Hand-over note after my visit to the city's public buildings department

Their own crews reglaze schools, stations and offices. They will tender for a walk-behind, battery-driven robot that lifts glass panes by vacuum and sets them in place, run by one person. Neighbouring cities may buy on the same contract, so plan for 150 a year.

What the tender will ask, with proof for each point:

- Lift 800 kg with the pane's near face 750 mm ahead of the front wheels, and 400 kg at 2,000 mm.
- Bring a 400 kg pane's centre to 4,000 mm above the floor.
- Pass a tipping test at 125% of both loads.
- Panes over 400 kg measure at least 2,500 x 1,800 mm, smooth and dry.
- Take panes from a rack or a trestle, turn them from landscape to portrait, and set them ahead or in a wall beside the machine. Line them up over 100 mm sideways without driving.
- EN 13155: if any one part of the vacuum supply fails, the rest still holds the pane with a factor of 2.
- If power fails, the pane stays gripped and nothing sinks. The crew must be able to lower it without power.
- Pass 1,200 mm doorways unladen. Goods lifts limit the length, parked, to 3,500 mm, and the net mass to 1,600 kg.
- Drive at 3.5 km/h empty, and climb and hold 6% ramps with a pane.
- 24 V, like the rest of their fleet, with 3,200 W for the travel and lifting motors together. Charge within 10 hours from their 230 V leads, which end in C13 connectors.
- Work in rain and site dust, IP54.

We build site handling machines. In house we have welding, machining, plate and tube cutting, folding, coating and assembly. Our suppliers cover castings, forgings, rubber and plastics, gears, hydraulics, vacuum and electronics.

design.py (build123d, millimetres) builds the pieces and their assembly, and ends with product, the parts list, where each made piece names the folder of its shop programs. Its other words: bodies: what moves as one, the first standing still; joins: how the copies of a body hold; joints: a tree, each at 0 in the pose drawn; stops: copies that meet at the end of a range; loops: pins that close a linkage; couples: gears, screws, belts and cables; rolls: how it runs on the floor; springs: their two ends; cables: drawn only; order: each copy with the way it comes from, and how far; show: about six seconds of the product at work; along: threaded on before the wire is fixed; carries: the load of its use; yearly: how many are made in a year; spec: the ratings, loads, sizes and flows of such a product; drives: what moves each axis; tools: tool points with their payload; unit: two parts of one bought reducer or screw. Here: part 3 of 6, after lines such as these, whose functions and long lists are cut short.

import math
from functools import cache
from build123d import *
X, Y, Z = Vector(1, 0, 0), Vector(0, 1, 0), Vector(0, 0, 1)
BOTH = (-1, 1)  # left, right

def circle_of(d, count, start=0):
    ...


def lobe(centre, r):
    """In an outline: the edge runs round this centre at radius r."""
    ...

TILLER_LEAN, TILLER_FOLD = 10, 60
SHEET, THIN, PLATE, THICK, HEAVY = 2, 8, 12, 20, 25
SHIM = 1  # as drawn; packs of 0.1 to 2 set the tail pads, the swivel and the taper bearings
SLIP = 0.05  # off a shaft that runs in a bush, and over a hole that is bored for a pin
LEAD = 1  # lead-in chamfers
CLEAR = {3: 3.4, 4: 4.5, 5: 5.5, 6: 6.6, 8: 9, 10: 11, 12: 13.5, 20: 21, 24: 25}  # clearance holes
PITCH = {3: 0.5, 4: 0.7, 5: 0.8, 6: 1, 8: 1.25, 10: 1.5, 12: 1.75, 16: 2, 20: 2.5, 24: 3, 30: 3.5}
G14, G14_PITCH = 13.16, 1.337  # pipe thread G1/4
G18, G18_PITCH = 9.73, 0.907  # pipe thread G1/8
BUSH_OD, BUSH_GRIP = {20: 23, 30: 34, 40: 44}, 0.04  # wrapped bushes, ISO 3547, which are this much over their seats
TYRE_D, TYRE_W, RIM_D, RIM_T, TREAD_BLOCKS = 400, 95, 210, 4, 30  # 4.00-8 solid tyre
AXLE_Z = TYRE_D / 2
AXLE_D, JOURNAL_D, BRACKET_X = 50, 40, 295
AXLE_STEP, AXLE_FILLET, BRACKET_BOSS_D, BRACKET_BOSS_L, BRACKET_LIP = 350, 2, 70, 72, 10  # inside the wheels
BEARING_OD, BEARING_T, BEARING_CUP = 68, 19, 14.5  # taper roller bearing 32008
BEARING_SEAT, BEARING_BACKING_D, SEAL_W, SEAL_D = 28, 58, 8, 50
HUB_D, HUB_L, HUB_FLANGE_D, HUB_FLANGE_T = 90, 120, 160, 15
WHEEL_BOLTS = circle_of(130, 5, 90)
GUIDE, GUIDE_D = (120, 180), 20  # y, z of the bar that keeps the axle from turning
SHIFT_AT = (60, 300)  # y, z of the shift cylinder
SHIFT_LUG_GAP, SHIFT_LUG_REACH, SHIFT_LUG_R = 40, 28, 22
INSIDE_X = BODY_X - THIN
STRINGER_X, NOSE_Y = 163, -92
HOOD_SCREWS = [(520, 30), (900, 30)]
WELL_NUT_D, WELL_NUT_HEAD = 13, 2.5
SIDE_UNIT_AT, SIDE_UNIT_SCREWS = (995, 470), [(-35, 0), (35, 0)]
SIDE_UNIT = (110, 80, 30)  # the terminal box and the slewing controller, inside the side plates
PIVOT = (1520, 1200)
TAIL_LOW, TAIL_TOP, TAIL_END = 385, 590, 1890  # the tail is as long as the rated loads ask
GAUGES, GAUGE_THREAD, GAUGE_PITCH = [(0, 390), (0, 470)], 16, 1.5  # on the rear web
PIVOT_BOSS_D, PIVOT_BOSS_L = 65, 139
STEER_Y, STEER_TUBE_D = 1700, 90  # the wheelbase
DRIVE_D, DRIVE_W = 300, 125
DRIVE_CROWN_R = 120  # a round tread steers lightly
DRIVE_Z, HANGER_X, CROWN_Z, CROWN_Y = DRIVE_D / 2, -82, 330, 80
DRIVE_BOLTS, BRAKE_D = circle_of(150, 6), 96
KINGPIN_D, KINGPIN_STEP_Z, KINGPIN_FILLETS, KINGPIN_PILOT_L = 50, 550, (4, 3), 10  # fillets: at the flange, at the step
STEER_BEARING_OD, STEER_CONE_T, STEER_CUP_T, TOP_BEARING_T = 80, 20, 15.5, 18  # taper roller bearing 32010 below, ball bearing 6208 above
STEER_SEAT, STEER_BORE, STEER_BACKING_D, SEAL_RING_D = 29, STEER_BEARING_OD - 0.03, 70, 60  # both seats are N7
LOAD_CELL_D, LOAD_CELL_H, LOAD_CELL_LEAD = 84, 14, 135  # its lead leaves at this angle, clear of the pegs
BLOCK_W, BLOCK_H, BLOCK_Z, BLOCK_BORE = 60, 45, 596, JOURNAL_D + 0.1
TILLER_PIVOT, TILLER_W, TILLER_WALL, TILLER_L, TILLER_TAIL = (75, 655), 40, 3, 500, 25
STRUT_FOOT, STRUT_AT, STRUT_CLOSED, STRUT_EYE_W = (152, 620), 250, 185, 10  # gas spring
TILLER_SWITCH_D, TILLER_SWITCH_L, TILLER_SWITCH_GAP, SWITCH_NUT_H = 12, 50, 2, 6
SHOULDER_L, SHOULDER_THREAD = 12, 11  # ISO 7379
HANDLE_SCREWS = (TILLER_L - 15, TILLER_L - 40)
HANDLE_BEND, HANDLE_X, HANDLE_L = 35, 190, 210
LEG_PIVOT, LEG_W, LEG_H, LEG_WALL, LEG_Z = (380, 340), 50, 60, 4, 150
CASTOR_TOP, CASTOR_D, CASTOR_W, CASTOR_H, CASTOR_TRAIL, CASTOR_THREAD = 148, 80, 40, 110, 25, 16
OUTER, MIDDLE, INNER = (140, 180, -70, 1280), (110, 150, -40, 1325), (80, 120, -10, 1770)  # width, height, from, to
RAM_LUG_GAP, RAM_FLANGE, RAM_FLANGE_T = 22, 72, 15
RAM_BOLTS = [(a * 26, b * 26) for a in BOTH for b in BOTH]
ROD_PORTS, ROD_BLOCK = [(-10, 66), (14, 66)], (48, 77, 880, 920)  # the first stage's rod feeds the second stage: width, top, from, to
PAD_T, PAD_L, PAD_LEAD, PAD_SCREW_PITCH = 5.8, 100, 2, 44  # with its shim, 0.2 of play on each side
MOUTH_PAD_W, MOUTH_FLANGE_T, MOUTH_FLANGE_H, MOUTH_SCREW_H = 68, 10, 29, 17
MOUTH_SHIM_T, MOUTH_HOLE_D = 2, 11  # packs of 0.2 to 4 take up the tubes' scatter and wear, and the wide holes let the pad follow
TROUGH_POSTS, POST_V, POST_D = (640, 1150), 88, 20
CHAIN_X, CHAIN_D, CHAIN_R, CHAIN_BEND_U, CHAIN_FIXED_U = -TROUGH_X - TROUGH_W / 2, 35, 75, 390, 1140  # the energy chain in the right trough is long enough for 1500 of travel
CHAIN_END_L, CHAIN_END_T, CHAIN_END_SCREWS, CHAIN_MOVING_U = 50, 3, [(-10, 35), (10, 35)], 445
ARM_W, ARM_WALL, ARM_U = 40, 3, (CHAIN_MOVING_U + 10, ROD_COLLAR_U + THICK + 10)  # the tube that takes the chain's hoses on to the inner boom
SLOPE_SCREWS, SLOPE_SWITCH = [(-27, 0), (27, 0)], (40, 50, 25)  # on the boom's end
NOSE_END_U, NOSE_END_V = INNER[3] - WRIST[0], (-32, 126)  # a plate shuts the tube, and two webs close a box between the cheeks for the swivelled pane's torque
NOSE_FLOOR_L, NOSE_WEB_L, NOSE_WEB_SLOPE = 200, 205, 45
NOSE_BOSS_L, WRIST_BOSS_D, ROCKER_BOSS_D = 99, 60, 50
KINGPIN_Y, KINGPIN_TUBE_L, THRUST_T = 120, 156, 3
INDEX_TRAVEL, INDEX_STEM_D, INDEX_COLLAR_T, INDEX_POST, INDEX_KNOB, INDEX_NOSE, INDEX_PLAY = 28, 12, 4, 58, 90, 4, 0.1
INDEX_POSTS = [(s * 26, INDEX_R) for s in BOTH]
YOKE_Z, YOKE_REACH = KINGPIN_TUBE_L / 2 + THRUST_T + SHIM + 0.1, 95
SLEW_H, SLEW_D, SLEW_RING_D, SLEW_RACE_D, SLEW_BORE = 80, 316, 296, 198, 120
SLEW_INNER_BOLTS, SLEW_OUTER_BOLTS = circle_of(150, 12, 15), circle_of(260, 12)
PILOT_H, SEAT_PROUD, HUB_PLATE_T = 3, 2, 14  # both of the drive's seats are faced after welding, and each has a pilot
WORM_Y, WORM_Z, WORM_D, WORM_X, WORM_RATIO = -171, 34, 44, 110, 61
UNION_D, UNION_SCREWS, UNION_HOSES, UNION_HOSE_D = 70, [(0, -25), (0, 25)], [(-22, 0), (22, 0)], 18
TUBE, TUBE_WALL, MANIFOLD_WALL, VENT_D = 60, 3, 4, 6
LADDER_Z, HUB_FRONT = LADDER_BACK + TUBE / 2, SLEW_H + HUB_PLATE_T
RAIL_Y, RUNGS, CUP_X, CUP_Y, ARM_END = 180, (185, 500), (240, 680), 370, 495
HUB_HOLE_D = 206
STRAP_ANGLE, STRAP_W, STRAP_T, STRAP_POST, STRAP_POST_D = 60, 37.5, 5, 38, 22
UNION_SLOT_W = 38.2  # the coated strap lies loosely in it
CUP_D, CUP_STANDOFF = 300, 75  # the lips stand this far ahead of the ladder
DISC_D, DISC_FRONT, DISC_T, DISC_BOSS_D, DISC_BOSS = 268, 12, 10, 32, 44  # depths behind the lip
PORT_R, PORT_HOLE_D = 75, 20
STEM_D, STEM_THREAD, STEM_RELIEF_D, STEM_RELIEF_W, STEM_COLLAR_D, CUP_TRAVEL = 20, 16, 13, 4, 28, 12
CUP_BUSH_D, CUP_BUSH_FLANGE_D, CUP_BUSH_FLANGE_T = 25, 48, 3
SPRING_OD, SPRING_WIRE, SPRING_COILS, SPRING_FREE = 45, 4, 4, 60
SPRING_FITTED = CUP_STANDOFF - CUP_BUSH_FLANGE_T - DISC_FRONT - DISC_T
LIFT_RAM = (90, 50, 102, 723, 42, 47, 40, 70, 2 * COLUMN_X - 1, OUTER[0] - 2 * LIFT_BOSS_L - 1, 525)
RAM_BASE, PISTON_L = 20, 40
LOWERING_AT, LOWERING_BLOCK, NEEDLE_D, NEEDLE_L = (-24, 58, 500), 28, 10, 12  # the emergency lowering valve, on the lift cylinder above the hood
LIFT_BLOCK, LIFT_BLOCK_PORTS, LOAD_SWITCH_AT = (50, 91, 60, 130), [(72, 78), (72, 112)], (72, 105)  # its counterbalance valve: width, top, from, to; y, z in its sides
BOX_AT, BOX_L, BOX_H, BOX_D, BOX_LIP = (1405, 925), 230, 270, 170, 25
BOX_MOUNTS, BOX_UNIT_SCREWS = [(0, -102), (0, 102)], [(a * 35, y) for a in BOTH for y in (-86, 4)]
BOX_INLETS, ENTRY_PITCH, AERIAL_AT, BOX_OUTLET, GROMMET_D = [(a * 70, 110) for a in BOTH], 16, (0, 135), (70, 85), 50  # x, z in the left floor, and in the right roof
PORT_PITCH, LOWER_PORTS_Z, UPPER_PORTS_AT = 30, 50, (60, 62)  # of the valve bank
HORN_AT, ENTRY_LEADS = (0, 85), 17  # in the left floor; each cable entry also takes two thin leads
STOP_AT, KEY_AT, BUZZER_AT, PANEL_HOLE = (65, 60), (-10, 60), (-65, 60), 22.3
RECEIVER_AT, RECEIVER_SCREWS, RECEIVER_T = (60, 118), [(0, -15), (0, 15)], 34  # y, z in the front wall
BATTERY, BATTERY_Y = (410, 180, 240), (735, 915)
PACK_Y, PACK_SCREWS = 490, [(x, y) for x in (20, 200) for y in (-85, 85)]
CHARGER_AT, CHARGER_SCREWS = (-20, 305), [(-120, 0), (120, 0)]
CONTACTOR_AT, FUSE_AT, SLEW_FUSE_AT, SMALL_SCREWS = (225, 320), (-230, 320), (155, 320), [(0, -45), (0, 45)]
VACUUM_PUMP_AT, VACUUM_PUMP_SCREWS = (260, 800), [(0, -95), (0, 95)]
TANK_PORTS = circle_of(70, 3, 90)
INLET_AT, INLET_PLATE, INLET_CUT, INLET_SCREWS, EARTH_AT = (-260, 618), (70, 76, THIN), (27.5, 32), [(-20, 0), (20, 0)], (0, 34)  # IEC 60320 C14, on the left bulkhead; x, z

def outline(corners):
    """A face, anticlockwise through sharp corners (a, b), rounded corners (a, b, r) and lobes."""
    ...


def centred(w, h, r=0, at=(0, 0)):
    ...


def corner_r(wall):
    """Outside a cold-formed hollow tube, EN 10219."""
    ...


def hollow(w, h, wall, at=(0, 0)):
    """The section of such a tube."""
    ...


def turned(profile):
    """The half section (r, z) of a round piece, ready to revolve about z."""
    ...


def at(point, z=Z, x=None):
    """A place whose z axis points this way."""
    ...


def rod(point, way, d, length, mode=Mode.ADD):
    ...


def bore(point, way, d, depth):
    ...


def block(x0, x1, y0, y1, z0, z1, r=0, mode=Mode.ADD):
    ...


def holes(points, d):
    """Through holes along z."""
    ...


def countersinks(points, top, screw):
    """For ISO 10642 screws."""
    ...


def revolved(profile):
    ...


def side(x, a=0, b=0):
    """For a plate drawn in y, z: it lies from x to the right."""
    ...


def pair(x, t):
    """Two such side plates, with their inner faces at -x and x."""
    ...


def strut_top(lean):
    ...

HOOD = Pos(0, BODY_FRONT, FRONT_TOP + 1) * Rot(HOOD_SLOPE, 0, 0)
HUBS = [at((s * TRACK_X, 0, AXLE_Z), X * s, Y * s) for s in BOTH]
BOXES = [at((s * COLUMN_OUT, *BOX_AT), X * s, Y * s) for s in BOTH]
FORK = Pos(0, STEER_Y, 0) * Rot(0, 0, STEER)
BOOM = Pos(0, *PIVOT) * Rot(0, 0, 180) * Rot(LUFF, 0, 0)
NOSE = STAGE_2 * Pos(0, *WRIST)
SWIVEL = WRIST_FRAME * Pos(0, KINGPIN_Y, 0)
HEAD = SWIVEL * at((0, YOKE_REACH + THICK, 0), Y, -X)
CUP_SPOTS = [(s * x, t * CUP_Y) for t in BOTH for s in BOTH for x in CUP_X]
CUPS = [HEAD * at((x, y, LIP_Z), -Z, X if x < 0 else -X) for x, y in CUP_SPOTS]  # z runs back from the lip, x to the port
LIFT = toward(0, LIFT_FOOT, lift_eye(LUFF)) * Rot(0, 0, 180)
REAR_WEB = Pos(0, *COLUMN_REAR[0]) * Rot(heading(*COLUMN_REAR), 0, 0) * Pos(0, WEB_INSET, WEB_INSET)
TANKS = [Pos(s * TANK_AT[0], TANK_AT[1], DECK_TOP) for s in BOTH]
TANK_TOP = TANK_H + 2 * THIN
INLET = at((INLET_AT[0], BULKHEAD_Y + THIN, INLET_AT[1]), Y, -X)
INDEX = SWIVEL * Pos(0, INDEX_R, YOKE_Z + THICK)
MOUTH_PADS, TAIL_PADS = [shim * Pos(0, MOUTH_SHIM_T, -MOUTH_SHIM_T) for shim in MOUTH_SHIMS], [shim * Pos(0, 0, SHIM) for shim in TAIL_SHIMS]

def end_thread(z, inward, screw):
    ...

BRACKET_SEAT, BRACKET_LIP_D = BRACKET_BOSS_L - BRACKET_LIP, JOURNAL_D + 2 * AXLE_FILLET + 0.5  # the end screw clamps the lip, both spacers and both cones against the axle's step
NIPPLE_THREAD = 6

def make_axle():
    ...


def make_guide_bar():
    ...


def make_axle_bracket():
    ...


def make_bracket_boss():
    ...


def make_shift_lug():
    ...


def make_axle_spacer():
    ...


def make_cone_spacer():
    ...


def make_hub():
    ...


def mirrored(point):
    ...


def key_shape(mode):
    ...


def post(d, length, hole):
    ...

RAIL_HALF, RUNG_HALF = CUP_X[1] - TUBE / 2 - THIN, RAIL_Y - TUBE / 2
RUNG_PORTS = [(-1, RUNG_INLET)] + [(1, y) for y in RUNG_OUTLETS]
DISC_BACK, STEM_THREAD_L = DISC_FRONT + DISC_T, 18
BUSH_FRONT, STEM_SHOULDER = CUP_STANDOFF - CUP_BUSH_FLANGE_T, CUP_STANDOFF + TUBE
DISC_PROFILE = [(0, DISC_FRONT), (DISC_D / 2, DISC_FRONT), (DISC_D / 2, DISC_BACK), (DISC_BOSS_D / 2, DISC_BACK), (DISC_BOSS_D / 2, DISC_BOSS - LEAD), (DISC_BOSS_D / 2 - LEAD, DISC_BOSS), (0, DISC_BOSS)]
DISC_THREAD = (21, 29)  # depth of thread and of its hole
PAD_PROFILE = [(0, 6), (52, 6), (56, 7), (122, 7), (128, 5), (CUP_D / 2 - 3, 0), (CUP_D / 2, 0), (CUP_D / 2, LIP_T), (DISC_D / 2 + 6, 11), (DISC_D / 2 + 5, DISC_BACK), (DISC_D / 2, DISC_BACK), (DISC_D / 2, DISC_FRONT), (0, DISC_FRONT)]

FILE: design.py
STEM_PROFILE = [(0, DISC_BOSS - STEM_THREAD_L), (STEM_THREAD / 2 - 1.5, DISC_BOSS - STEM_THREAD_L), (STEM_THREAD / 2, DISC_BOSS - STEM_THREAD_L + 1.5),
                (STEM_THREAD / 2, DISC_BOSS - STEM_RELIEF_W), (STEM_RELIEF_D / 2, DISC_BOSS - STEM_RELIEF_W), (STEM_RELIEF_D / 2, DISC_BOSS),
                (STEM_COLLAR_D / 2, DISC_BOSS), (STEM_COLLAR_D / 2, BUSH_FRONT - CUP_TRAVEL), ((STEM_D - SLIP) / 2, BUSH_FRONT - CUP_TRAVEL), ((STEM_D - SLIP) / 2, STEM_SHOULDER - 0.5), ((STEM_D - SLIP) / 2 - 0.5, STEM_SHOULDER), (0, STEM_SHOULDER)]
CUP_BUSH_PROFILE = [(STEM_D / 2 + 0.5, BUSH_FRONT), (CUP_BUSH_FLANGE_D / 2, BUSH_FRONT), (CUP_BUSH_FLANGE_D / 2, CUP_STANDOFF), (CUP_BUSH_D / 2 + 0.02, CUP_STANDOFF), (CUP_BUSH_D / 2 + 0.02, STEM_SHOULDER - 0.5),
                    (CUP_BUSH_D / 2 - 0.5, STEM_SHOULDER), (STEM_D / 2, STEM_SHOULDER), (STEM_D / 2, BUSH_FRONT + 0.5)]


def make_cup_disc():
    with BuildPart() as disc:
        revolve(turned(DISC_PROFILE), Axis.Z)
        bore((0, 0, DISC_BOSS), -Z, STEM_THREAD, DISC_THREAD[0])
        bore((0, 0, DISC_BOSS), -Z, STEM_THREAD - PITCH[STEM_THREAD], DISC_THREAD[1])
        holes([(PORT_R, 0)], G14)
    return disc.part


def make_cup_pad():
    with BuildPart() as pad:
        revolve(turned(PAD_PROFILE), Axis.Z)
        holes([(PORT_R, 0)], PORT_HOLE_D)
    return pad.part


def make_cup_stem():
    with BuildPart() as stem:
        revolve(turned(STEM_PROFILE), Axis.Z)
        end_thread(STEM_SHOULDER, -Z, 6)
    return stem.part


def make_cup_bush():
    return revolved(CUP_BUSH_PROFILE)


def make_cup_spring():
    return post(SPRING_OD, SPRING_FITTED, SPRING_OD - 2 * SPRING_WIRE)


# ================================================================ Standard parts

KEY_AF = {3: 2.5, 4: 3, 5: 4, 6: 5, 8: 6, 10: 8, 12: 10}
FLATS = {5: (8, 4.4), 12: (18, 10.8), 20: (30, 18)}  # nuts: across flats, height of the hexagon


def hexagon(z, af, height, mode=Mode.ADD):
    extrude(Pos(0, 0, z) * outline(circle_of(af / math.cos(math.pi / 6), 6)), height, dir=Z, mode=mode)


@cache
def cap_screw(d, length):
    """ISO 4762."""
    head = {3: 5.5, 5: 8.5, 6: 10, 8: 13, 10: 16, 12: 18}[d]
    with BuildPart() as screw:
        revolve(turned([(0, -length), (d / 2, -length), (d / 2, 0), (head / 2, 0), (head / 2, 0.9 * d), (head / 2 - 0.1 * d, d), (0, d)]), Axis.Z)
        hexagon(d / 2, KEY_AF[d], d / 2, Mode.SUBTRACT)
    return screw.part


@cache
def flat_screw(d, length):
    """ISO 10642."""
    with BuildPart() as screw:
        revolve(turned([(0, -length), (d / 2, -length), (d / 2, -0.62 * d), (1.12 * d, 0), (0, 0)]), Axis.Z)
        hexagon(-0.4 * d, KEY_AF[d] * 0.75, 0.4 * d, Mode.SUBTRACT)
    return screw.part


@cache
def button_screw(d, length):
    """ISO 7380."""
    head, high = {5: (9.5, 2.75), 6: (10.5, 3.3), 8: (14, 4.4)}[d]
    with BuildPart() as screw:
        revolve(turned([(0, -length), (d / 2, -length), (d / 2, 0), (head / 2, 0), (head / 2, 0.15 * high), (0.38 * head, 0.75 * high), (0.22 * head, high), (0, high)]), Axis.Z)
        hexagon(high / 3, KEY_AF[d] * 0.7, high, Mode.SUBTRACT)
    return screw.part


@cache
def nut(d):
    """ISO 7040, with its nylon insert."""
    flats, high = FLATS[d]
    with BuildPart() as piece:
        hexagon(0, flats, high)
        revolve(turned([(0, high), (0.47 * flats, high), (0.4 * flats, 1.2 * d), (0, 1.2 * d)]), Axis.Z)
        holes([(0, 0)], d)
    return piece.part


def plain_nut(d, flats, high):
    with BuildPart() as piece:
        revolve(turned([(d / 2, 0), (flats / 2, 0), (0.6 * flats, 0.06 * flats), (0.6 * flats, high - 0.06 * flats), (flats / 2, high), (d / 2, high)]), Axis.Z)
        hexagon(0, flats, high, Mode.INTERSECT)
    return piece.part


def make_tank_screw():
    """ISO 4017."""
    with BuildPart() as screw:
        hexagon(0, 13, 5.3)
        rod((0, 0, 0), -Z, 8, 16)
    return screw.part


@cache
def ring(od, hole, length):
    return post(od, length, hole)


def bush(d, length):
    return ring(BUSH_OD[d] + BUSH_GRIP, d + 0.04, length)


def flanged_ring(hole, od, length, flange, t):
    """The flange stands on z = 0, the body hangs below."""
    return revolved([(hole / 2, -length), (od / 2, -length), (od / 2, 0), (flange / 2, 0), (flange / 2, t), (hole / 2, t)])


def taper_cup(od, width):
    r = od / 2
    return revolved([(r - 5.4, 0), (r, 0), (r, width), (r - 1.8, width)])


def taper_cone(d, od, width, cup):
    """With its rollers and cage as one ring."""
    b, r = d / 2, od / 2
    return revolved([(b, 0), (b + 4, 0), (b + 4, 2), (r - 5, 2), (r - 1.85, cup), (b + 7, width - 2), (b + 7, width), (b, width)])


def make_top_race():
    r, half = STEER_BEARING_OD / 2, TOP_BEARING_T / 2
    return revolved([(r - 5, 0), (r, 0), (r, 2 * half), (r - 5, 2 * half), (r - 5, half + 4), (r - 3, half), (r - 5, half - 4)])


def make_top_ring():
    """The inner ring, with its balls and seals as one."""
    b, r, half = JOURNAL_D / 2, STEER_BEARING_OD / 2 - 0.1, TOP_BEARING_T / 2
    flank = [(b, half), (b + 6, half), (b + 6, half - 1), (r - 5, half - 1), (r - 5, 4)]
    return revolved([(a, half - z) for a, z in flank] + [(r - 3, half)] + [(a, half + z) for a, z in flank[::-1]])


def make_hub_cap():
    r = BEARING_OD / 2 + 0.02
    return revolved([(r - 1.5, -SEAL_W), (r, -SEAL_W), (r, 0), (r + 3, 0), (r + 3, 2), (r, 2), (r - 2, 22, 8), (0, 22), (0, 20.5), (r - 3.5, 20.5, 6.5), (r - 1.5, 0)])


PLUG_GRIP = 0.08  # over the ribs, as fitted


def make_tube_plug():
    inside = TUBE - 2 * TUBE_WALL + PLUG_GRIP
    with BuildPart() as plug:
        extrude(centred(TUBE, TUBE, 2 * TUBE_WALL), 5, dir=Z)
        extrude(hollow(inside, inside, TUBE_WALL / 2), 14, dir=-Z)
    return plug.part


def make_leg_plug():
    with BuildPart() as plug:
        extrude(centred(LEG_W, LEG_H, 2 * LEG_WALL), 5, dir=Z)
        extrude(hollow(LEG_W - 2 * LEG_WALL + PLUG_GRIP, LEG_H - 2 * LEG_WALL + PLUG_GRIP, LEG_WALL / 2), 14, dir=-Z)
    return plug.part


def make_arm_bush():
    inside = ARM_W - 2 * ARM_WALL + PLUG_GRIP
    with BuildPart() as liner:
        extrude(centred(ARM_W, ARM_W, corner_r(ARM_WALL)), 2, dir=Z)
        extrude(centred(inside, inside, ARM_WALL), 12, dir=-Z)
        extrude(Pos(0, 0, 2) * centred(inside - ARM_WALL, inside - ARM_WALL, 2), 14, dir=-Z, mode=Mode.SUBTRACT)
    return liner.part


def make_key():
    with BuildPart() as key:
        key_shape(Mode.ADD)
    return key.part


def grommet(hole, wall, lip):
    r = hole / 2
    return revolved([(r - 3, -wall - 2), (r + lip, -wall - 2), (r + lip, -wall), (r, -wall), (r, 0), (r + 3, 0), (r + 3, 2), (r - 3, 2)])


def make_cable_entry():
    """It grips two power leads, two harnesses and two thin leads."""
    r, half = GROMMET_D / 2, ENTRY_PITCH / 2
    with BuildPart() as entry:
        revolve(turned([(0, -SHEET - 4), (r + 3, -SHEET - 4), (r + 3, -SHEET), (r, -SHEET), (r, 0), (r + 3, 0), (r + 3, 4), (0, 4)]), Axis.Z)
        for y, d in ((-half, 8), (half, 9)):
            holes([(-half, y), (half, y)], d)
        holes(mirrored((ENTRY_LEADS, 0)), 4)
    return entry.part


def make_grease_nipple():
    with BuildPart() as nipple:
        revolve(turned([(0, -5.5), (NIPPLE_THREAD / 2, -5.5), (NIPPLE_THREAD / 2, 3), (2.4, 3), (2.4, 6), (3.25, 8), (2.2, 10), (0, 10)]), Axis.Z)
        hexagon(0, 7, 3)
    return nipple.part


def make_chain_end():
    half = ARM_W / 2 + 0.5
    with BuildPart() as end:
        block(-half - CHAIN_END_T, half + CHAIN_END_T, 0, CHAIN_END_L, 0, CHAIN_D + 1)
        block(-half, half, 0, CHAIN_END_L, CHAIN_END_T, CHAIN_D + 1, mode=Mode.SUBTRACT)
        holes(CHAIN_END_SCREWS, CLEAR[5])
    return end.part


def make_well_nut():
    return flanged_ring(6, WELL_NUT_D, 13, 16, WELL_NUT_HEAD)


def make_shoulder_screw():
    with BuildPart() as screw:
        revolve(turned([(0, -SHOULDER_THREAD), (3, -SHOULDER_THREAD), (3, 0), (4, 0), (4, SHOULDER_L), (6.5, SHOULDER_L), (6.5, SHOULDER_L + 5.5), (0, SHOULDER_L + 5.5)]), Axis.Z)
        hexagon(SHOULDER_L + 2.5, 4, 3, Mode.SUBTRACT)
    return screw.part


# ================================================================ Wheels and drive (axis z)

def make_tyre():
    r, half = TYRE_D / 2, TYRE_W / 2
    tread = [(RIM_D / 2, 38), (RIM_D / 2 + 14, 38), (RIM_D / 2 + 40, half), (r - 22, half), (r - 4, half - 8), (r, 18), (r - 7, 17), (r - 7, 13), (r, 12)]
    with BuildPart() as tyre:
        revolve(turned([(a, -z) for a, z in tread] + tread[::-1]), Axis.Z)
        for z0, z1, depth, start in ((17, half, 8, 0), (-half, -17, 8, 0), (-13, 13, 7, 180 / TREAD_BLOCKS)):
            with Locations((0, 0, (z0 + z1) / 2)):
                with PolarLocations(r, TREAD_BLOCKS, start):
                    Box(2 * depth, 10, z1 - z0, mode=Mode.SUBTRACT)
    return tyre.part


def make_rim():
    """Its disc lies in the face that meets the hub's flange."""
    r, face, hub = RIM_D / 2, -TYRE_W / 2, HUB_D / 2 + 0.25
    with BuildPart() as rim:
        revolve(turned([(hub, face), (r - 12, face), (r, -42), (r + 12, -42), (r + 12, -38), (r, -38), (r, 38), (r + 12, 38), (r + 12, 42), (r - RIM_T, 42), (r - RIM_T, -38), (r - 14, face + RIM_T), (hub, face + RIM_T)]), Axis.Z)
        holes(WHEEL_BOLTS, CLEAR[12])
    return rim.part


def make_drive_housing():
    with BuildPart() as housing:
        revolve(turned([(10.05, HANGER_X), (90, HANGER_X), (90, HANGER_X + 16), (76, HANGER_X + 16), (76, -40), (80, -36), (76, -32), (76, 45), (20, 45), (20, 15), (10.05, 15), (10.05, 8), (66, 8), (66, -70), (10.05, -70)]), Axis.Z)
        for p in DRIVE_BOLTS:
            bore((*p, HANGER_X), Z, 10, 16)
    return housing.part


def make_drive_stator():
    return ring(132, 81, 70)


def make_drive_rotor():
    """With its shaft and the gearbox's sun pinion."""
    return revolved([(0, -135), (10, -135), (10, -66), (40, -66), (40, 4), (10, 4), (10, 18), (14, 18), (14, 49), (0, 49)])


def make_drive_brake():
    return revolved([(10.05, HANGER_X), (10.05, -138), (0, -138), (0, -146), (BRAKE_D / 2, -146, 4), (BRAKE_D / 2, HANGER_X)])


def make_drive_wheel():
    half = DRIVE_W / 2
    return revolved([(76.1, -half), (110, -half), (110, half), (75, half), (68, half + 22, 6), (0, half + 22), (0, 50), (76.1, 50), (76.1, -31.9), (80.15, -36), (76.1, -40.1)])


def make_drive_tyre():
    half, shoulder = DRIVE_W / 2, DRIVE_D / 2 - 13
    return revolved([(110, -half), (shoulder, -half, 8), lobe((DRIVE_D / 2 - DRIVE_CROWN_R, 0), DRIVE_CROWN_R), (shoulder, half, 8), (110, half)])


def make_castor_stem():
    return revolved([(0, -22), (18, -22), (18, -18), (12, -18), (12, -11), (28, -11), (28, -5), (12, -5), (12, 0), (CASTOR_THREAD / 2, 0), (CASTOR_THREAD / 2, 25), (0, 25)])


CASTOR_AXLE = (CASTOR_TRAIL, CASTOR_D / 2 - CASTOR_H)


def make_castor_fork():
    x = CASTOR_W / 2 + 0.5
    with BuildPart() as fork:
        rod((0, 0, -17.9), Z, 70, 6.8)
        holes([(0, 0)], 24.2)
        for x0 in (-x - 5, x):
            extrude(Plane.YZ.offset(x0) * outline([(-23, -14), (-23, -30), lobe(CASTOR_AXLE, 15), (23, -14)]), 5, dir=X)
        rod((-x - 10, *CASTOR_AXLE), X, 12, 2 * x + 20)
    return fork.part


def make_castor_wheel():
    return revolved([(6.05, -CASTOR_W / 2), (CASTOR_D / 2, -CASTOR_W / 2, 5), (CASTOR_D / 2, CASTOR_W / 2, 5), (6.05, CASTOR_W / 2)])


def make_strut_rod():
    with BuildPart() as piece:
        rod((-STRUT_EYE_W / 2, 0, 0), X, 16, STRUT_EYE_W)
        rod((0, 0, 5), Z, 8, STRUT_CLOSED - 25)
        rod((0, 0, STRUT_CLOSED - 28), Z, 14.9, 8)
        bore((-STRUT_EYE_W / 2, 0, 0), X, 8.1, STRUT_EYE_W)
    return piece.part


def make_strut_tube():
    """Drawn about its eye."""
    with BuildPart() as piece:
        rod((-STRUT_EYE_W / 2, 0, 0), X, 16, STRUT_EYE_W)
        rod((0, 0, -5), -Z, 8, 11)
        revolve(turned([(4.05, -162), (9, -162), (9, -14), (0, -14), (0, -18), (7.5, -18), (7.5, -150), (4.05, -150)]), Axis.Z)
        bore((-STRUT_EYE_W / 2, 0, 0), X, 8.1, STRUT_EYE_W)
    return piece.part


POD = Pos(0, 0, 20) * Rot(-HANDLE_BEND, 0, 0)


def make_tiller_head():
    inside = TILLER_W - 2 * TILLER_WALL - 0.4
    with BuildPart() as head:
        extrude(centred(inside, inside, TILLER_WALL), 50, dir=-Z)
        extrude(centred(54, 54, 12), 40, dir=Z)
        loft([POD * Pos(0, 0, z) * centred(w, h, 16) for z, w, h in ((5, 60, 48), (60, 104, 66), (HANDLE_L - 20, 96, 62))], ruled=True)
        for s in BOTH:  # the two loop handles
            loop = outline([(s * 20, 45), (s * (HANDLE_X - 30), 60, 45), (s * HANDLE_X, HANDLE_L - 45, 40), (s * 20, HANDLE_L - 45)][::s]).outer_wire()
            path = POD * (Plane.XZ * Wire([e for e in loop.edges() if abs(e.center().X) > 21]))
            sweep(Face(Wire.make_circle(14, Plane(path @ 0, z_dir=path % 0))), path)
        for z in HANDLE_SCREWS:
            bore((0, inside / 2, z - TILLER_L), -Y, 6, 15)
    return head.part


def make_throttle_wing():
    with BuildPart() as wing:
        rod((0, 0, 0), Z, 50, 30)
        extrude(outline([lobe((0, 0), 20), lobe((0, 42), 8)]), 30, dir=Z)
        holes([(0, 0)], 28)
    return wing.part


def make_belly_switch():
    with BuildPart() as switch:
        extrude(centred(96, 62, 16), 34, dir=Z)
        fillet(switch.edges().group_by(Axis.Z)[-1], 12)
    return switch.part


# ================================================================ Hydraulic cylinders (along z from the rear pin, ports toward y)

ROD_END, ELBOW_L, HOSE_END_L, STUD_L = THICK + 28, 24, 50, 10
LOWERING_MOUTH = Vector(LOWERING_AT) - X * LOWERING_BLOCK / 2


def ram_ports(ram, facing=False):
    """The mouths of its two port elbows, which look to the rear, or face each other."""
    return [(0, ram[2] / 2 + 14, z) for z in (ram[4] + 40 + (ELBOW_L if facing else -ELBOW_L), ram[3] - ram[5] - 55 - ELBOW_L)]


def cross_tube(z, ram, width, neck):
    rod((-width / 2, 0, z), X, ram[7], width)
    w = min(width, ram[1]) / 2
    block(-w, w, -0.35 * ram[7], 0.35 * ram[7], min(z, z + neck), max(z, z + neck))
    bore((-width / 2, 0, z), X, ram[6] + 0.04, width)


def barrel(ram, flange=False, facing=False, valve=False):
    bore_d, rod_d, tube, closed, neck, nose = ram[:6]
    front, r, base = closed - nose, tube / 2, neck + RAM_BASE
    gland = base + PISTON_L + ram[10]
    with BuildPart() as piece:
        revolve(turned([(0, neck), (r - 2, neck), (r, neck + 2), (r, front - 2), (r - 2, front), (rod_d / 2 + 0.05, front), (rod_d / 2 + 0.05, gland), (bore_d / 2, gland), (bore_d / 2, base), (0, base)]), Axis.Z)
        for (_, y, z), ahead in list(zip(ram_ports(ram, facing), (-1 if facing else 1, 1)))[valve:]:
            rod((0, r - 2, z + ahead * ELBOW_L), Y, 20, 26)
            rod((0, y, z), Z * ahead, 17, ELBOW_L)
        if valve:  # it takes the place of the rear elbow
            width, top, z0, z1 = LIFT_BLOCK
            block(-width / 2, width / 2, bore_d / 2, top, z0, z1)
            bore((width / 2, *LOAD_SWITCH_AT), -X, G14, STUD_L + 2)
            bore(ram_ports(ram)[1], Z, G14, STUD_L + 2)
            with Locations(LOWERING_AT):
                Box(LOWERING_BLOCK, LOWERING_BLOCK, LOWERING_BLOCK)
            bore(LOWERING_MOUTH, X, NEEDLE_D, LOWERING_BLOCK / 2)
            rod(Vector(LOWERING_AT) + X * 6, -Z, 10, LOWERING_AT[2] - z1)  # its pipe
        if flange:
            extrude(Pos(0, 0, front) * centred(RAM_FLANGE, RAM_FLANGE, 8), RAM_FLANGE_T, dir=-Z)
            bore((0, 0, front), -Z, rod_d + 0.1, RAM_FLANGE_T)
            for p in RAM_BOLTS:
                bore((*p, front), -Z, 10, RAM_FLANGE_T)
        else:
            cross_tube(0, ram, ram[8], neck + 1)
    return piece.part


def piston_rod(ram, ports=False):
    bore_d, rod_d, _, closed, neck = ram[:5]
    base = neck + RAM_BASE
    with BuildPart() as piece:
        rod((0, 0, base), Z, bore_d - 0.1, PISTON_L)
        if ram[9]:
            rod((0, 0, base), Z, rod_d, closed - neck - base + 1)
            cross_tube(closed, ram, ram[9], -neck)
        else:
            rod((0, 0, base), Z, rod_d, closed - base)
            rod((0, 0, closed), Z, 20, ROD_END)
        if ports:
            width, top, z0, z1 = ROD_BLOCK
            block(-width / 2, width / 2, -width / 2, top, z0, z1, 4)
    return piece.part


def make_lowering_knob():
    return revolved([(0, -NEEDLE_L), (NEEDLE_D / 2, -NEEDLE_L), (NEEDLE_D / 2, 8), (12, 8), (12, 20, 2), (0, 20)])


def make_hose_end():
    with BuildPart() as end:
        rod((0, 0, 0), -Z, G14, STUD_L)
        hexagon(0, 19, 12)
        rod((0, 0, 0), Z, 18, HOSE_END_L)
    return end.part


# ================================================================ Slewing drive and union

RACE_Z = 45
SLEW_FLOOR, SLEW_SINK = 8, 56

def make_slew_housing():
    r = SLEW_D / 2
    with BuildPart() as housing:
        revolve(turned([(SLEW_RACE_D / 2 - 1, 0), (r, 0), (r, 66, 4), (SLEW_RING_D / 2 + 1, 66), (SLEW_RING_D / 2 + 1, SLEW_FLOOR), (SLEW_RACE_D / 2 - 1, SLEW_FLOOR)]), Axis.Z)
        rod((-WORM_X, WORM_Y, WORM_Z), X, 68, 2 * WORM_X)
        rod((-WORM_X, WORM_Y, WORM_Z), X, 84, 12)
        bore((0, 0, SLEW_FLOOR), Z, SLEW_RING_D + 2, SLEW_H)
        bore((-60, WORM_Y, WORM_Z), X, WORM_D + 4, 120)
        bore((-WORM_X, WORM_Y, WORM_Z), X, 25.1, 2 * WORM_X - 8)
    return housing.part


def make_slew_inner_ring():
    r, top = SLEW_RACE_D / 2 - 1, SLEW_H - 4
    with BuildPart() as race:
        revolve(turned([(SLEW_BORE / 2 + LEAD, 0), (r, 0), (r, RACE_Z - 9), (r + 9, RACE_Z), (r, RACE_Z + 9), (r, top), (SLEW_BORE / 2, top), (SLEW_BORE / 2, LEAD)]), Axis.Z)
        with Locations(*[(*p, top) for p in SLEW_INNER_BOLTS]):
            CounterBoreHole(CLEAR[12] / 2, 10, top - SLEW_SINK)
    return race.part


def make_slew_gear_ring():
    r, low, pilot, top = SLEW_RACE_D / 2 - 0.9, SLEW_FLOOR + 2, HUB_HOLE_D / 2 - SLIP, SLEW_H + PILOT_H
    with BuildPart() as race:
        revolve(turned([(r, low), (SLEW_RING_D / 2, low), (SLEW_RING_D / 2, SLEW_H), (pilot, SLEW_H), (pilot, top - LEAD), (pilot - LEAD, top), (r, top), (r, RACE_Z + 9), (r + 9, RACE_Z), (r, RACE_Z - 9)]), Axis.Z)
        for p in SLEW_OUTER_BOLTS:
            bore((*p, SLEW_H), -Z, 12, 28)
    return race.part


WORM = HEAD * at((0, WORM_Y, WORM_Z), -X)
GEARMOTOR_L = 230


def make_slew_worm():
    return revolved([(0, 10 - WORM_X), (12.5, 10 - WORM_X), (12.5, -59.8), (WORM_D / 2, -59.8), (WORM_D / 2, 59.8), (12.5, 59.8), (12.5, WORM_X), (0, WORM_X)])


def make_gearmotor():
    return revolved([(10.05, 0), (42, 0), (42, 85), (39, 88), (39, GEARMOTOR_L, 8), (0, GEARMOTOR_L), (0, 205), (24, 205), (24, 95), (10.05, 95)])


def make_gearmotor_shaft():
    return revolved([(0, 0), (10, 0), (10, 96), (23.5, 96), (23.5, 204), (0, 204)])


UNION_TOP = HUB_FRONT + STRAP_POST
UNION_PORT_Z = UNION_TOP - 18


def make_union_body():
    with BuildPart() as body:
        revolve(turned([(0, PILOT_H), (UNION_D / 2, PILOT_H), (UNION_D / 2, 85), (15.05, 85), (15.05, 45), (19, 45), (19, 29.9), (0, 29.9)]), Axis.Z)
        for p in UNION_SCREWS:
            bore((*p, PILOT_H), Z, 6, 14)
        for p in UNION_HOSES:
            rod((*p, PILOT_H), -Z, 14, PILOT_H + THICK + 4)
    return body.part


def make_union_rotor():
    with BuildPart() as rotor:
        revolve(turned([(0, 30), (18.9, 30), (18.9, 44.9), (15, 44.9), (15, 86), (27, 86), (27, UNION_TOP + 3), (0, UNION_TOP + 3)]), Axis.Z)
        block(-30, 30, -UNION_SLOT_W / 2, UNION_SLOT_W / 2, UNION_TOP, UNION_TOP + 3, mode=Mode.SUBTRACT)  # the strap lies in this slot
        rod((0, -42, UNION_PORT_Z), Y, 14, 84)
    return rotor.part


# ================================================================ Vacuum fittings

VALVE_Z, VALVE_L, BANJO_H = 24, 115, 33


def make_cup_valve():
    """Banjo, ball valve and push-in coupling; the hose leaves along y."""
    with BuildPart() as valve:
        rod((0, 0, 0), Z, 20, BANJO_H)
        rod((0, 0, VALVE_Z), Y, 15, VALVE_L)
        block(-11, 11, 55, 95, VALVE_Z - 11, VALVE_Z + 11, 3)
        rod((0, 75, VALVE_Z), Z, 8, 20)
        block(-5, 5, 57, 93, VALVE_Z + 18, VALVE_Z + 25, 4)
        holes([(0, 0)], G14 + 0.2)
    return valve.part


def make_banjo_screw():
    with BuildPart() as screw:
        rod((0, 0, -9), Z, G14, BANJO_H + 9)
        hexagon(BANJO_H, 17, 5)
    return screw.part


FITTING_H = 16


def make_push_fitting():
    with BuildPart() as fitting:
        rod((0, 0, -6), Z, G18, FITTING_H + 6)
        hexagon(0, 13, 7)
        rod((0, 0, 0), Z, 13, FITTING_H)
        holes([(0, 0)], 6)
    return fitting.part


def port_unit(d, height):
    """In a part: a round unit that screws into a G1/4 port."""
    rod((0, 0, -THIN), Z, G14, THIN)
    hexagon(0, 17, 9)
    rod((0, 0, 9), Z, d, height - 9)


def make_check_valve():
    with BuildPart() as valve:
        port_unit(16, 50)
    return valve.part


def pressure_switch():
    with BuildPart() as switch:
        port_unit(28, SWITCH_H)
    return switch.part


SWITCH_H, SENSE_Z, SENSE_HALF, GAUGE_TAP, RELEASE_H = 55, 112, 13, 27, 140
ADAPTER_H, ADAPTER_TAIL = 15, 24


def make_release_valve():
    """Past its filter, on the cups' side, a block takes the cup switch and the gauge's line."""
    with BuildPart() as valve:
        port_unit(22, 45)
        block(-15, 15, -15, 15, 22, 58, 3)  # coil
        rod((0, 0, 58), Z, 34, 34)  # filter
        rod((0, 0, 58), Z, 14, RELEASE_H - 58)
        block(-SENSE_HALF, SENSE_HALF, -SENSE_HALF, SENSE_HALF, SENSE_Z - SENSE_HALF, SENSE_Z + SENSE_HALF)
        rod((0, 0, SENSE_Z), Y, 12, GAUGE_TAP)
        bore((0, -SENSE_HALF, SENSE_Z), Y, G14, STUD_L)
    return valve.part


def make_gauge_adapter():
    with BuildPart() as adapter:
        hexagon(0, 22, ADAPTER_H)
        rod((0, 0, 0), -Z, GAUGE_THREAD, THIN + 2)
        rod((0, 0, 0), -Z, 12, ADAPTER_TAIL)
        bore((0, 0, ADAPTER_H), -Z, G14, ADAPTER_H - 1)
        holes([(0, 0)], 4)
    return adapter.part


def make_gauge():
    with BuildPart() as gauge:
        rod((0, 0, -13), Z, G14, 13)
        hexagon(0, 14, 8)
        rod((0, 0, 8), Z, 62, 28)
        bore((0, 0, 36), -Z, 54, 3)
        bore((0, 0, 34), -Z, 57, 1)
    return gauge.part


def make_gauge_dial():
    with BuildPart() as dial:
        rod((0, 0, 33), Z, 57, 1)
        extrude(Pos(0, 0, 34) * outline([(-1.5, -5), (1.5, -5), (0, 24)]), 1, dir=Z)
        with Locations((0, 0, 34)):
            with PolarLocations(24, 11, 105, 270, endpoint=True):  # a tick for every 10 kPa
                Box(5, 0.8, 0.6, mode=Mode.SUBTRACT)
    return dial.part


def footed(x, y, t, screws, d):
    """In a part: a mounting foot with its holes."""
    extrude(centred(x, y, 5), t, dir=Z)
    holes(screws, CLEAR[d])


FOOT_T = 4


def make_vacuum_pump():
    with BuildPart() as pump:
        footed(60, 210, FOOT_T, VACUUM_PUMP_SCREWS, 6)
        rod((0, -80, 36), Y, 66, 105)
        block(-34, 34, 15, 82, FOOT_T, 100, 8)
        rod((0, 48, 100), Z, 14, 16)
    return pump.part


# ================================================================ Supply, power pack and controls

TERMINALS, TERMINAL_H = [(-175, -50), (175, -50)], 14


def make_battery():
    length, width, height = BATTERY
    with BuildPart() as battery:
        extrude(centred(length, width, 6), height, dir=Z)
        fillet(battery.edges().group_by(Axis.Z)[-1], 4)
        for p in TERMINALS:
            rod((*p, height), Z, 20, TERMINAL_H)
    return battery.part


PACK_AXIS, PACK_FOOT, PACK_PORTS, PACK_CONTACTOR = 115, 6, [(15, -30, 207), (15, 30, 207)], (150, 0, 225)
PACK_BOLTS = [(a * 56, PACK_AXIS + b * 56) for a in BOTH for b in BOTH]


def make_pump_block():
    with BuildPart() as pump:
        block(-250, 220, -100, 100, 0, PACK_FOOT, 8)
        holes(PACK_SCREWS, CLEAR[10])
        block(-25, 55, -68, 68, PACK_FOOT, 185, 4)
        rod((-25, 0, PACK_AXIS), -X, 70, 80)  # gear pump, in the tank
        for y, z in PACK_BOLTS:
            bore((-25, y, z), X, CLEAR[8], 80)
        for x, y, z in PACK_PORTS:
            rod((x, y, z), -Z, 20, 22)
    return pump.part


def make_oil_tank():
    """With its oil."""
    with BuildPart() as tank:
        extrude(Plane.YZ.offset(-25) * centred(220, 2 * (PACK_AXIS - PACK_FOOT), 25, (0, PACK_AXIS)), 260, dir=-X)
        rod((-150, 50, PACK_AXIS), Z, 45, PACK_AXIS + 16)
        bore((-25, 0, PACK_AXIS), -X, 70, 80)
        for y, z in PACK_BOLTS:
            bore((-25, y, z), -X, 8, 25)
    return tank.part


def make_pump_motor():
    with BuildPart() as motor:
        rod((55, 0, PACK_AXIS), X, 127, 205)
        rod(PACK_CONTACTOR, -Z, 50, 110)
        extrude(Plane.YZ.offset(55) * centred(136, 136, 12, (0, PACK_AXIS)), 10, dir=X)
        for y, z in PACK_BOLTS:
            bore((55, y, z), X, CLEAR[8], 10)
    return motor.part


def make_charger():
    with BuildPart() as charger:
        footed(260, 110, FOOT_T, CHARGER_SCREWS, 6)
        block(-108, 108, -55, 55, FOOT_T, 70, 5)
    return charger.part


INLET_FLANGE, INLET_TAIL = 3, 44


def make_mains_inlet():
    """With its fuse drawer under the socket; its terminals are potted, with the lead and the earth wire moulded in."""
    with BuildPart() as inlet:
        extrude(outline([lobe(INLET_SCREWS[0], 5), (-15.5, -18), (15.5, -18), lobe(INLET_SCREWS[1], 5), (15.5, 18), (-15.5, 18)]), INLET_FLANGE, dir=Z)
        extrude(centred(INLET_CUT[0] - 0.4, INLET_CUT[1] - 0.4, 2.3), INLET_TAIL, dir=-Z)
        extrude(Pos(0, 5, INLET_FLANGE) * outline([(-12.3, -8.3), (12.3, -8.3), (12.3, 3.3), (7.3, 8.3), (-7.3, 8.3), (-12.3, 3.3)]), 16.5, dir=-Z, mode=Mode.SUBTRACT)
        for x, y in ((-7, 3), (7, 3), (0, 7)):  # pins
            block(x - 1, x + 1, y - 2, y + 2, -14, 1.5)
        countersinks(INLET_SCREWS, INLET_FLANGE, 3)
    return inlet.part


def make_inlet_cap():
    with BuildPart() as flap:
        block(-15.5, 15.5, -18, 18, INLET_FLANGE, INLET_FLANGE + 4, 3)
        block(-6, 6, -26, -16, INLET_FLANGE + 2, INLET_FLANGE + 4, 3)  # tab
    return flap.part


LOCK_WASHER_T, LUG_T, LUG_BARREL_D, LUG_L = 1.2, 0.8, 4, 13


def make_earth_lug():
    """The earth wire is crimped into its barrel."""
    with BuildPart() as lug:
        extrude(outline([lobe((0, 0), 5), (LUG_L - 4, -1.5), (LUG_L - 4, 1.5)]), LUG_T, dir=Z)
        rod((LUG_L - 6, 0, LUG_BARREL_D / 2), X, LUG_BARREL_D, 6)
        holes([(0, 0)], 5.3)
    return lug.part


def switchgear(height, blades=False):
    with BuildPart() as unit:
        footed(50, 106, FOOT_T, SMALL_SCREWS, 6)
        block(-25, 25, -34, 34, FOOT_T, height, 4)
        for y in (-18, 18):
            rod((0, y, height), Z, 14, TERMINAL_H)
        if blades:  # fed from the battery's stud, each with a terminal of its own, under a gasketed lid
            block(21, BLADES_X, -30, 30, 0, height - 8, 3)
            block(21, BLADES_X + 2, -32, 32, height - 8, height - 1, 3)
    return unit.part


def side_unit():
    with BuildPart() as unit:
        extrude(centred(*SIDE_UNIT[:2], 6), SIDE_UNIT[2], dir=Z)
        for p in SIDE_UNIT_SCREWS:
            bore((*p, 0), Z, 6, 12)
    return unit.part


def make_slope_switch():
    with BuildPart() as switch:
        footed(66, SLOPE_SWITCH[1], FOOT_T, SLOPE_SCREWS, 5)
        extrude(centred(*SLOPE_SWITCH[:2], 5), SLOPE_SWITCH[2], dir=Z)
    return switch.part


def make_load_cell():
    """A ring with a raised face on each side; its bore clears the kingpin's fillet."""
    b, r, face, relief = KINGPIN_D / 2 + 0.1, LOAD_CELL_D / 2, SEAL_RING_D / 2 + 4, KINGPIN_FILLETS[0]
    with BuildPart() as cell:
        revolve(turned([(b + relief, 0), (face, 0), (face, 1), (r, 1), (r, LOAD_CELL_H - 2), (face - 4, LOAD_CELL_H - 2), (face - 4, LOAD_CELL_H), (b, LOAD_CELL_H), (b, relief)]), Axis.Z)
        rod((r - 2, 0, LOAD_CELL_H / 2), X, 8, 12)  # gland
    return cell.part


def make_tiller_switch():
    with BuildPart() as switch:
        rod((0, 0, 0), Z, TILLER_SWITCH_D, TILLER_SWITCH_L - 8)
        rod((0, 0, 0), Z, 10, TILLER_SWITCH_L)
    return switch.part


CONTACTOR_H, FUSE_H, BLADES_X, UNIT_Y, UNIT_FOOT = 85, 35, 55, -41, 8


def make_traction_controller():
    with BuildPart() as unit:
        block(-80, 80, UNIT_Y - 53, UNIT_Y + 53, 0, UNIT_FOOT, 5)
        holes(BOX_UNIT_SCREWS, CLEAR[6])
        block(-78, 78, UNIT_Y - 36, UNIT_Y + 36, UNIT_FOOT, 55, 8)
        for x in (-60, -20, 20, 60):
            rod((x, UNIT_Y, 55), Z, 14, 10)
    return unit.part


VALVE_SECTIONS, INLET_SECTION, BANK_DEEP = (-36, 0, 36, 72), -72, 90
# Each port's mouth and its way out: pump, tank, shift and lift below, telescope and tilt above
BANK_PORTS = ([((PORT_PITCH * (k - 2.5), UNIT_Y - 36, LOWER_PORTS_Z - SHEET), -Y) for k in range(6)]
              + [((UPPER_PORTS_AT[0] + b * PORT_PITCH / 2, UNIT_Y + 36, UPPER_PORTS_AT[1] + a * PORT_PITCH / 2 - SHEET), Y) for b in BOTH for a in BOTH])


def make_valve_bank():
    with BuildPart() as bank:
        block(-90, 90, UNIT_Y - 53, UNIT_Y + 53, 0, UNIT_FOOT, 5)
        holes(BOX_UNIT_SCREWS, CLEAR[6])
        block(-90, 90, UNIT_Y - 36, UNIT_Y + 36, UNIT_FOOT, BANK_DEEP, 3)
        for x, y in [(x, s * 18) for x in VALVE_SECTIONS for s in BOTH] + [(INLET_SECTION, 0)]:
            rod((x, UNIT_Y + y, BANK_DEEP), Z, 33, 48)  # coils
        block(-90, -50, UNIT_Y + 30, UNIT_Y + 106, UNIT_FOOT, 70, 3)  # hand pump, with its lever folded over the coils
        rod((-70, 30, 70), Z, 20, 80)
        rod((-70, -100, 150), Y, 14, 195)
        for mouth, out in BANK_PORTS:
            bore(mouth, -out, G14, STUD_L + 2)
    return bank.part


def make_radio_receiver():
    with BuildPart() as receiver:
        block(-40, 40, -38, 38, 0, RECEIVER_T, 6)
        for p in RECEIVER_SCREWS:
            bore((*p, 0), Z, 5, 12)
    return receiver.part


def make_radio_remote():
    with BuildPart() as remote:
        extrude(centred(62, 170, 14), 40, dir=Z)
        fillet(remote.edges().group_by(Axis.Z)[-1], 8)
        with Locations((0, -18, 41)):
            with GridLocations(24, 22, 2, 5):  # the five motions
                Cylinder(7, 3)
        rod((-12, 55, 40), Z, 18, 2.5)  # grip
        rod((12, 55, 40), Z, 20, 12)  # speed
        for s, y in ((-1, 50), (1, -50)):  # release: a sunk button for each hand
            rod((s * 28, y, 17), X * s, 22, 9)
            bore((s * 37, y, 17), X * -s, 16, 4)
    return remote.part


def make_remote_stop():
    return revolved([(0, 0), (8, 0), (8, 8), (15, 11), (15, 22, 6), (0, 22)])


PANEL_DEEP, RING_NUT_H = 42, 6


def panel_unit(rise):
    """For a 22 mm panel hole: collar in front, thread and contacts behind."""
    return revolved([(0, -PANEL_DEEP), (10, -PANEL_DEEP), (10, -13), (11, -13), (11, 0), (14.75, 0), (14.75, rise, 1), (0, rise)])


def make_stop_head():
    return revolved([(0, 11), (10, 11), (10, 20), (20, 24), (20, 39, 8), (0, 39)])


# ================================================================ Assembly

def facing(places, z):
    return [place * Pos(0, 0, z) for place in places]


def ends(place, z):
    """Both ends of something about z = 0, each facing outward."""
    return [place * at((0, 0, s * z), Z * s) for s in BOTH]


def flipped(s, z, t):
    """A flat plate drawn for the right side, or turned over for the left."""
    return Pos(0, 0, z) if s > 0 else Pos(0, 0, z + t) * Rot(0, 180, 0)


AXLE = side(0, 0, AXLE_Z)
WHEELS = [hub * Pos(0, 0, s * (HUB_FLANGE_T + TYRE_W) / 2) * Rot(0, 90 - 90 * s, 0) for hub in HUBS for s in BOTH]
STEERING_TUBE = Pos(0, STEER_Y, (TAIL_LOW + TAIL_TOP) / 2)
BEARINGS = [end for hub in HUBS for end in ends(hub, HUB_L / 2 - BEARING_SEAT)]
LOWER_SEAT, UPPER_SEAT = ends(STEERING_TUBE, (TAIL_TOP - TAIL_LOW) / 2 - STEER_SEAT)
BUSHES_40 = [end for place, length in ((side(0, *PIVOT), PIVOT_BOSS_L), (NOSE * side(0), NOSE_BOSS_L), (SWIVEL, KINGPIN_TUBE_L)) for end in ends(place, length / 2 - 40)]
TROUGH_SEATS = [BOOM * at((s * OUTER[0] / 2, u, POST_V), X * s) for s in BOTH for u in TROUGH_POSTS]
MOUTH_SEATS = [pad * at((s * PAD_SCREW_PITCH / 2, MOUTH_FLANGE_T, MOUTH_SCREW_H + MOUTH_SHIM_T), Y) for pad in MOUTH_PADS for s in BOTH]
MANIFOLDS = [HEAD * Pos(s * RUNGS[0], 0, LADDER_Z) * Rot(0, 0, 90 - 90 * s) for s in BOTH]
FITTINGS = [rung * at((s * TUBE / 2, y, 0), X * s) for rung in MANIFOLDS for s, y in RUNG_PORTS]
CUP_VALVES = [cup * Pos(PORT_R, 0, DISC_BACK) * Rot(0, 0, 180 * (x * y > 0)) for cup, (x, y) in zip(CUPS, CUP_SPOTS)]
RAIL_ENDS = [HEAD * at((s * RAIL_HALF, t * RAIL_Y, LADDER_Z), X * s) for s in BOTH for t in BOTH]
NOSE_FLOOR = NOSE * Pos(0, NOSE_END_U, NOSE_END_V[0] - THIN)
NOSE_WEB = NOSE * Pos(0, NOSE_END_U + PLATE, NOSE_END_V[0] + NOSE_WEB_L * math.sin(math.radians(NOSE_WEB_SLOPE))) * Rot(-NOSE_WEB_SLOPE, 0, 0)
HOOD_NUTS = [HOOD * at((s * (INSIDE_X - WELL_NUT_HEAD), *p), X * s) for s in BOTH for p in HOOD_SCREWS]
STRAP_ENDS = [SLEW_OUTER_BOLTS[k] for k in (STRAP_ANGLE // 30, STRAP_ANGLE // 30 + 6)]
INDEX_SEATS = [SWIVEL * Pos(*p, YOKE_Z + THICK) for p in INDEX_POSTS]
RAILS = [HEAD * Pos(0, s * RAIL_Y, LADDER_Z) * Rot(0, 0, 90 * s) for s in BOTH]
HOSE_ENDS = [BOXES[1] * Pos(0, 0, SHEET) * at(mouth, out) for mouth, out in BANK_PORTS] + [LIFT * at(ram_ports(LIFT_RAM)[1], -Z)]
RELEASE_VALVES = [tank * Pos(*TANK_PORTS[0], TANK_TOP) for tank in TANKS]
REMOTE = BOXES[1] * at((BOX_L / 2, 0, BOX_D / 2 + 20), X, -Z)
EARTH = INLET * at((*EARTH_AT, -INLET_PLATE[2]), -Z)  # the plate is bare here
STEM_CAPS = facing(CUPS, STEM_SHOULDER) + facing([INDEX], INDEX_KNOB)
GAUGE_PLACES = [REAR_WEB * at((*p, 0), -Z, -X) for p in GAUGES]
STRUT_PINS = [FORK * side(BLOCK_W / 2 + THIN, *p) for p in (STRUT_FOOT, strut_top(TILLER_LEAN))]


def in_wall(box, s, point):
    """On the outside of a box's roof (s = 1) or floor."""
    return box * at((point[0], s * BOX_H / 2, point[1]), Y * s)


PANEL = [in_wall(BOXES[0], 1, p) for p in (STOP_AT, KEY_AT, BUZZER_AT)] + [in_wall(BOXES[0], -1, p) for p in (AERIAL_AT, HORN_AT)]


def copies(piece, places):
    return [place * piece for place in places]


if __name__ == "__main__":
    assembly = Compound(children=[
        # front axle and wheels
        AXLE * make_axle(),  # Axle-1
        side(0, *GUIDE) * make_guide_bar(),  # Guide bar-1
        *copies(make_axle_bracket(), pair(BRACKET_X, THICK)),  # Axle bracket
        *copies(make_bracket_boss(), ends(AXLE, AXLE_STEP - BRACKET_SEAT)),  # Bracket boss
        *copies(cap_screw(10, 40), ends(side(0, *GUIDE), BRACKET_X + THICK)),  # Guide screw
        *copies(make_shift_lug(), [at((x, SHIFT_AT[0] + s * (SHIFT_LUG_GAP + PLATE) / 2 + w * PLATE / 2, SHIFT_AT[1]), Y * -w, X * w) for x, w in ((STRINGER_X, -1), (-BRACKET_X, 1)) for s in BOTH]),  # Shift lug
        *copies(make_axle_spacer(), ends(AXLE, AXLE_STEP + BRACKET_LIP)),  # Axle spacer
        *copies(make_cone_spacer(), facing(HUBS, BEARING_SEAT - HUB_L / 2)),  # Cone spacer
        *copies(ring(SEAL_D, JOURNAL_D + 0.1, SHIM), facing(HUBS, HUB_L / 2 - BEARING_SEAT - SHIM) + [FORK * Pos(0, 0, BLOCK_Z - SHIM)] + ends(SWIVEL, KINGPIN_TUBE_L / 2 + THRUST_T)),  # Shim ring
        *copies(make_hub(), HUBS),  # Hub
        *copies(taper_cup(BEARING_OD, BEARING_CUP), BEARINGS),  # Bearing cup
        *copies(taper_cone(JOURNAL_D, BEARING_OD, BEARING_T, BEARING_CUP), BEARINGS),  # Bearing cone
        *copies(ring(BEARING_OD, SEAL_D, SEAL_W), facing(BEARINGS[::2], BEARING_SEAT - SEAL_W)),  # Shaft seal
        *copies(make_hub_cap(), facing(HUBS, HUB_L / 2)),  # Hub cap
        *copies(make_rim(), WHEELS),  # Rim
        *copies(make_tyre(), WHEELS),  # Tyre
        *copies(cap_screw(12, 40), [hub * at((*p, -HUB_FLANGE_T / 2 - RIM_T), -Z) for hub in HUBS for p in WHEEL_BOLTS]),  # Wheel bolt
        *copies(nut(12), [hub * Pos(*p, HUB_FLANGE_T / 2 + RIM_T) for hub in HUBS for p in WHEEL_BOLTS]),  # Wheel nut
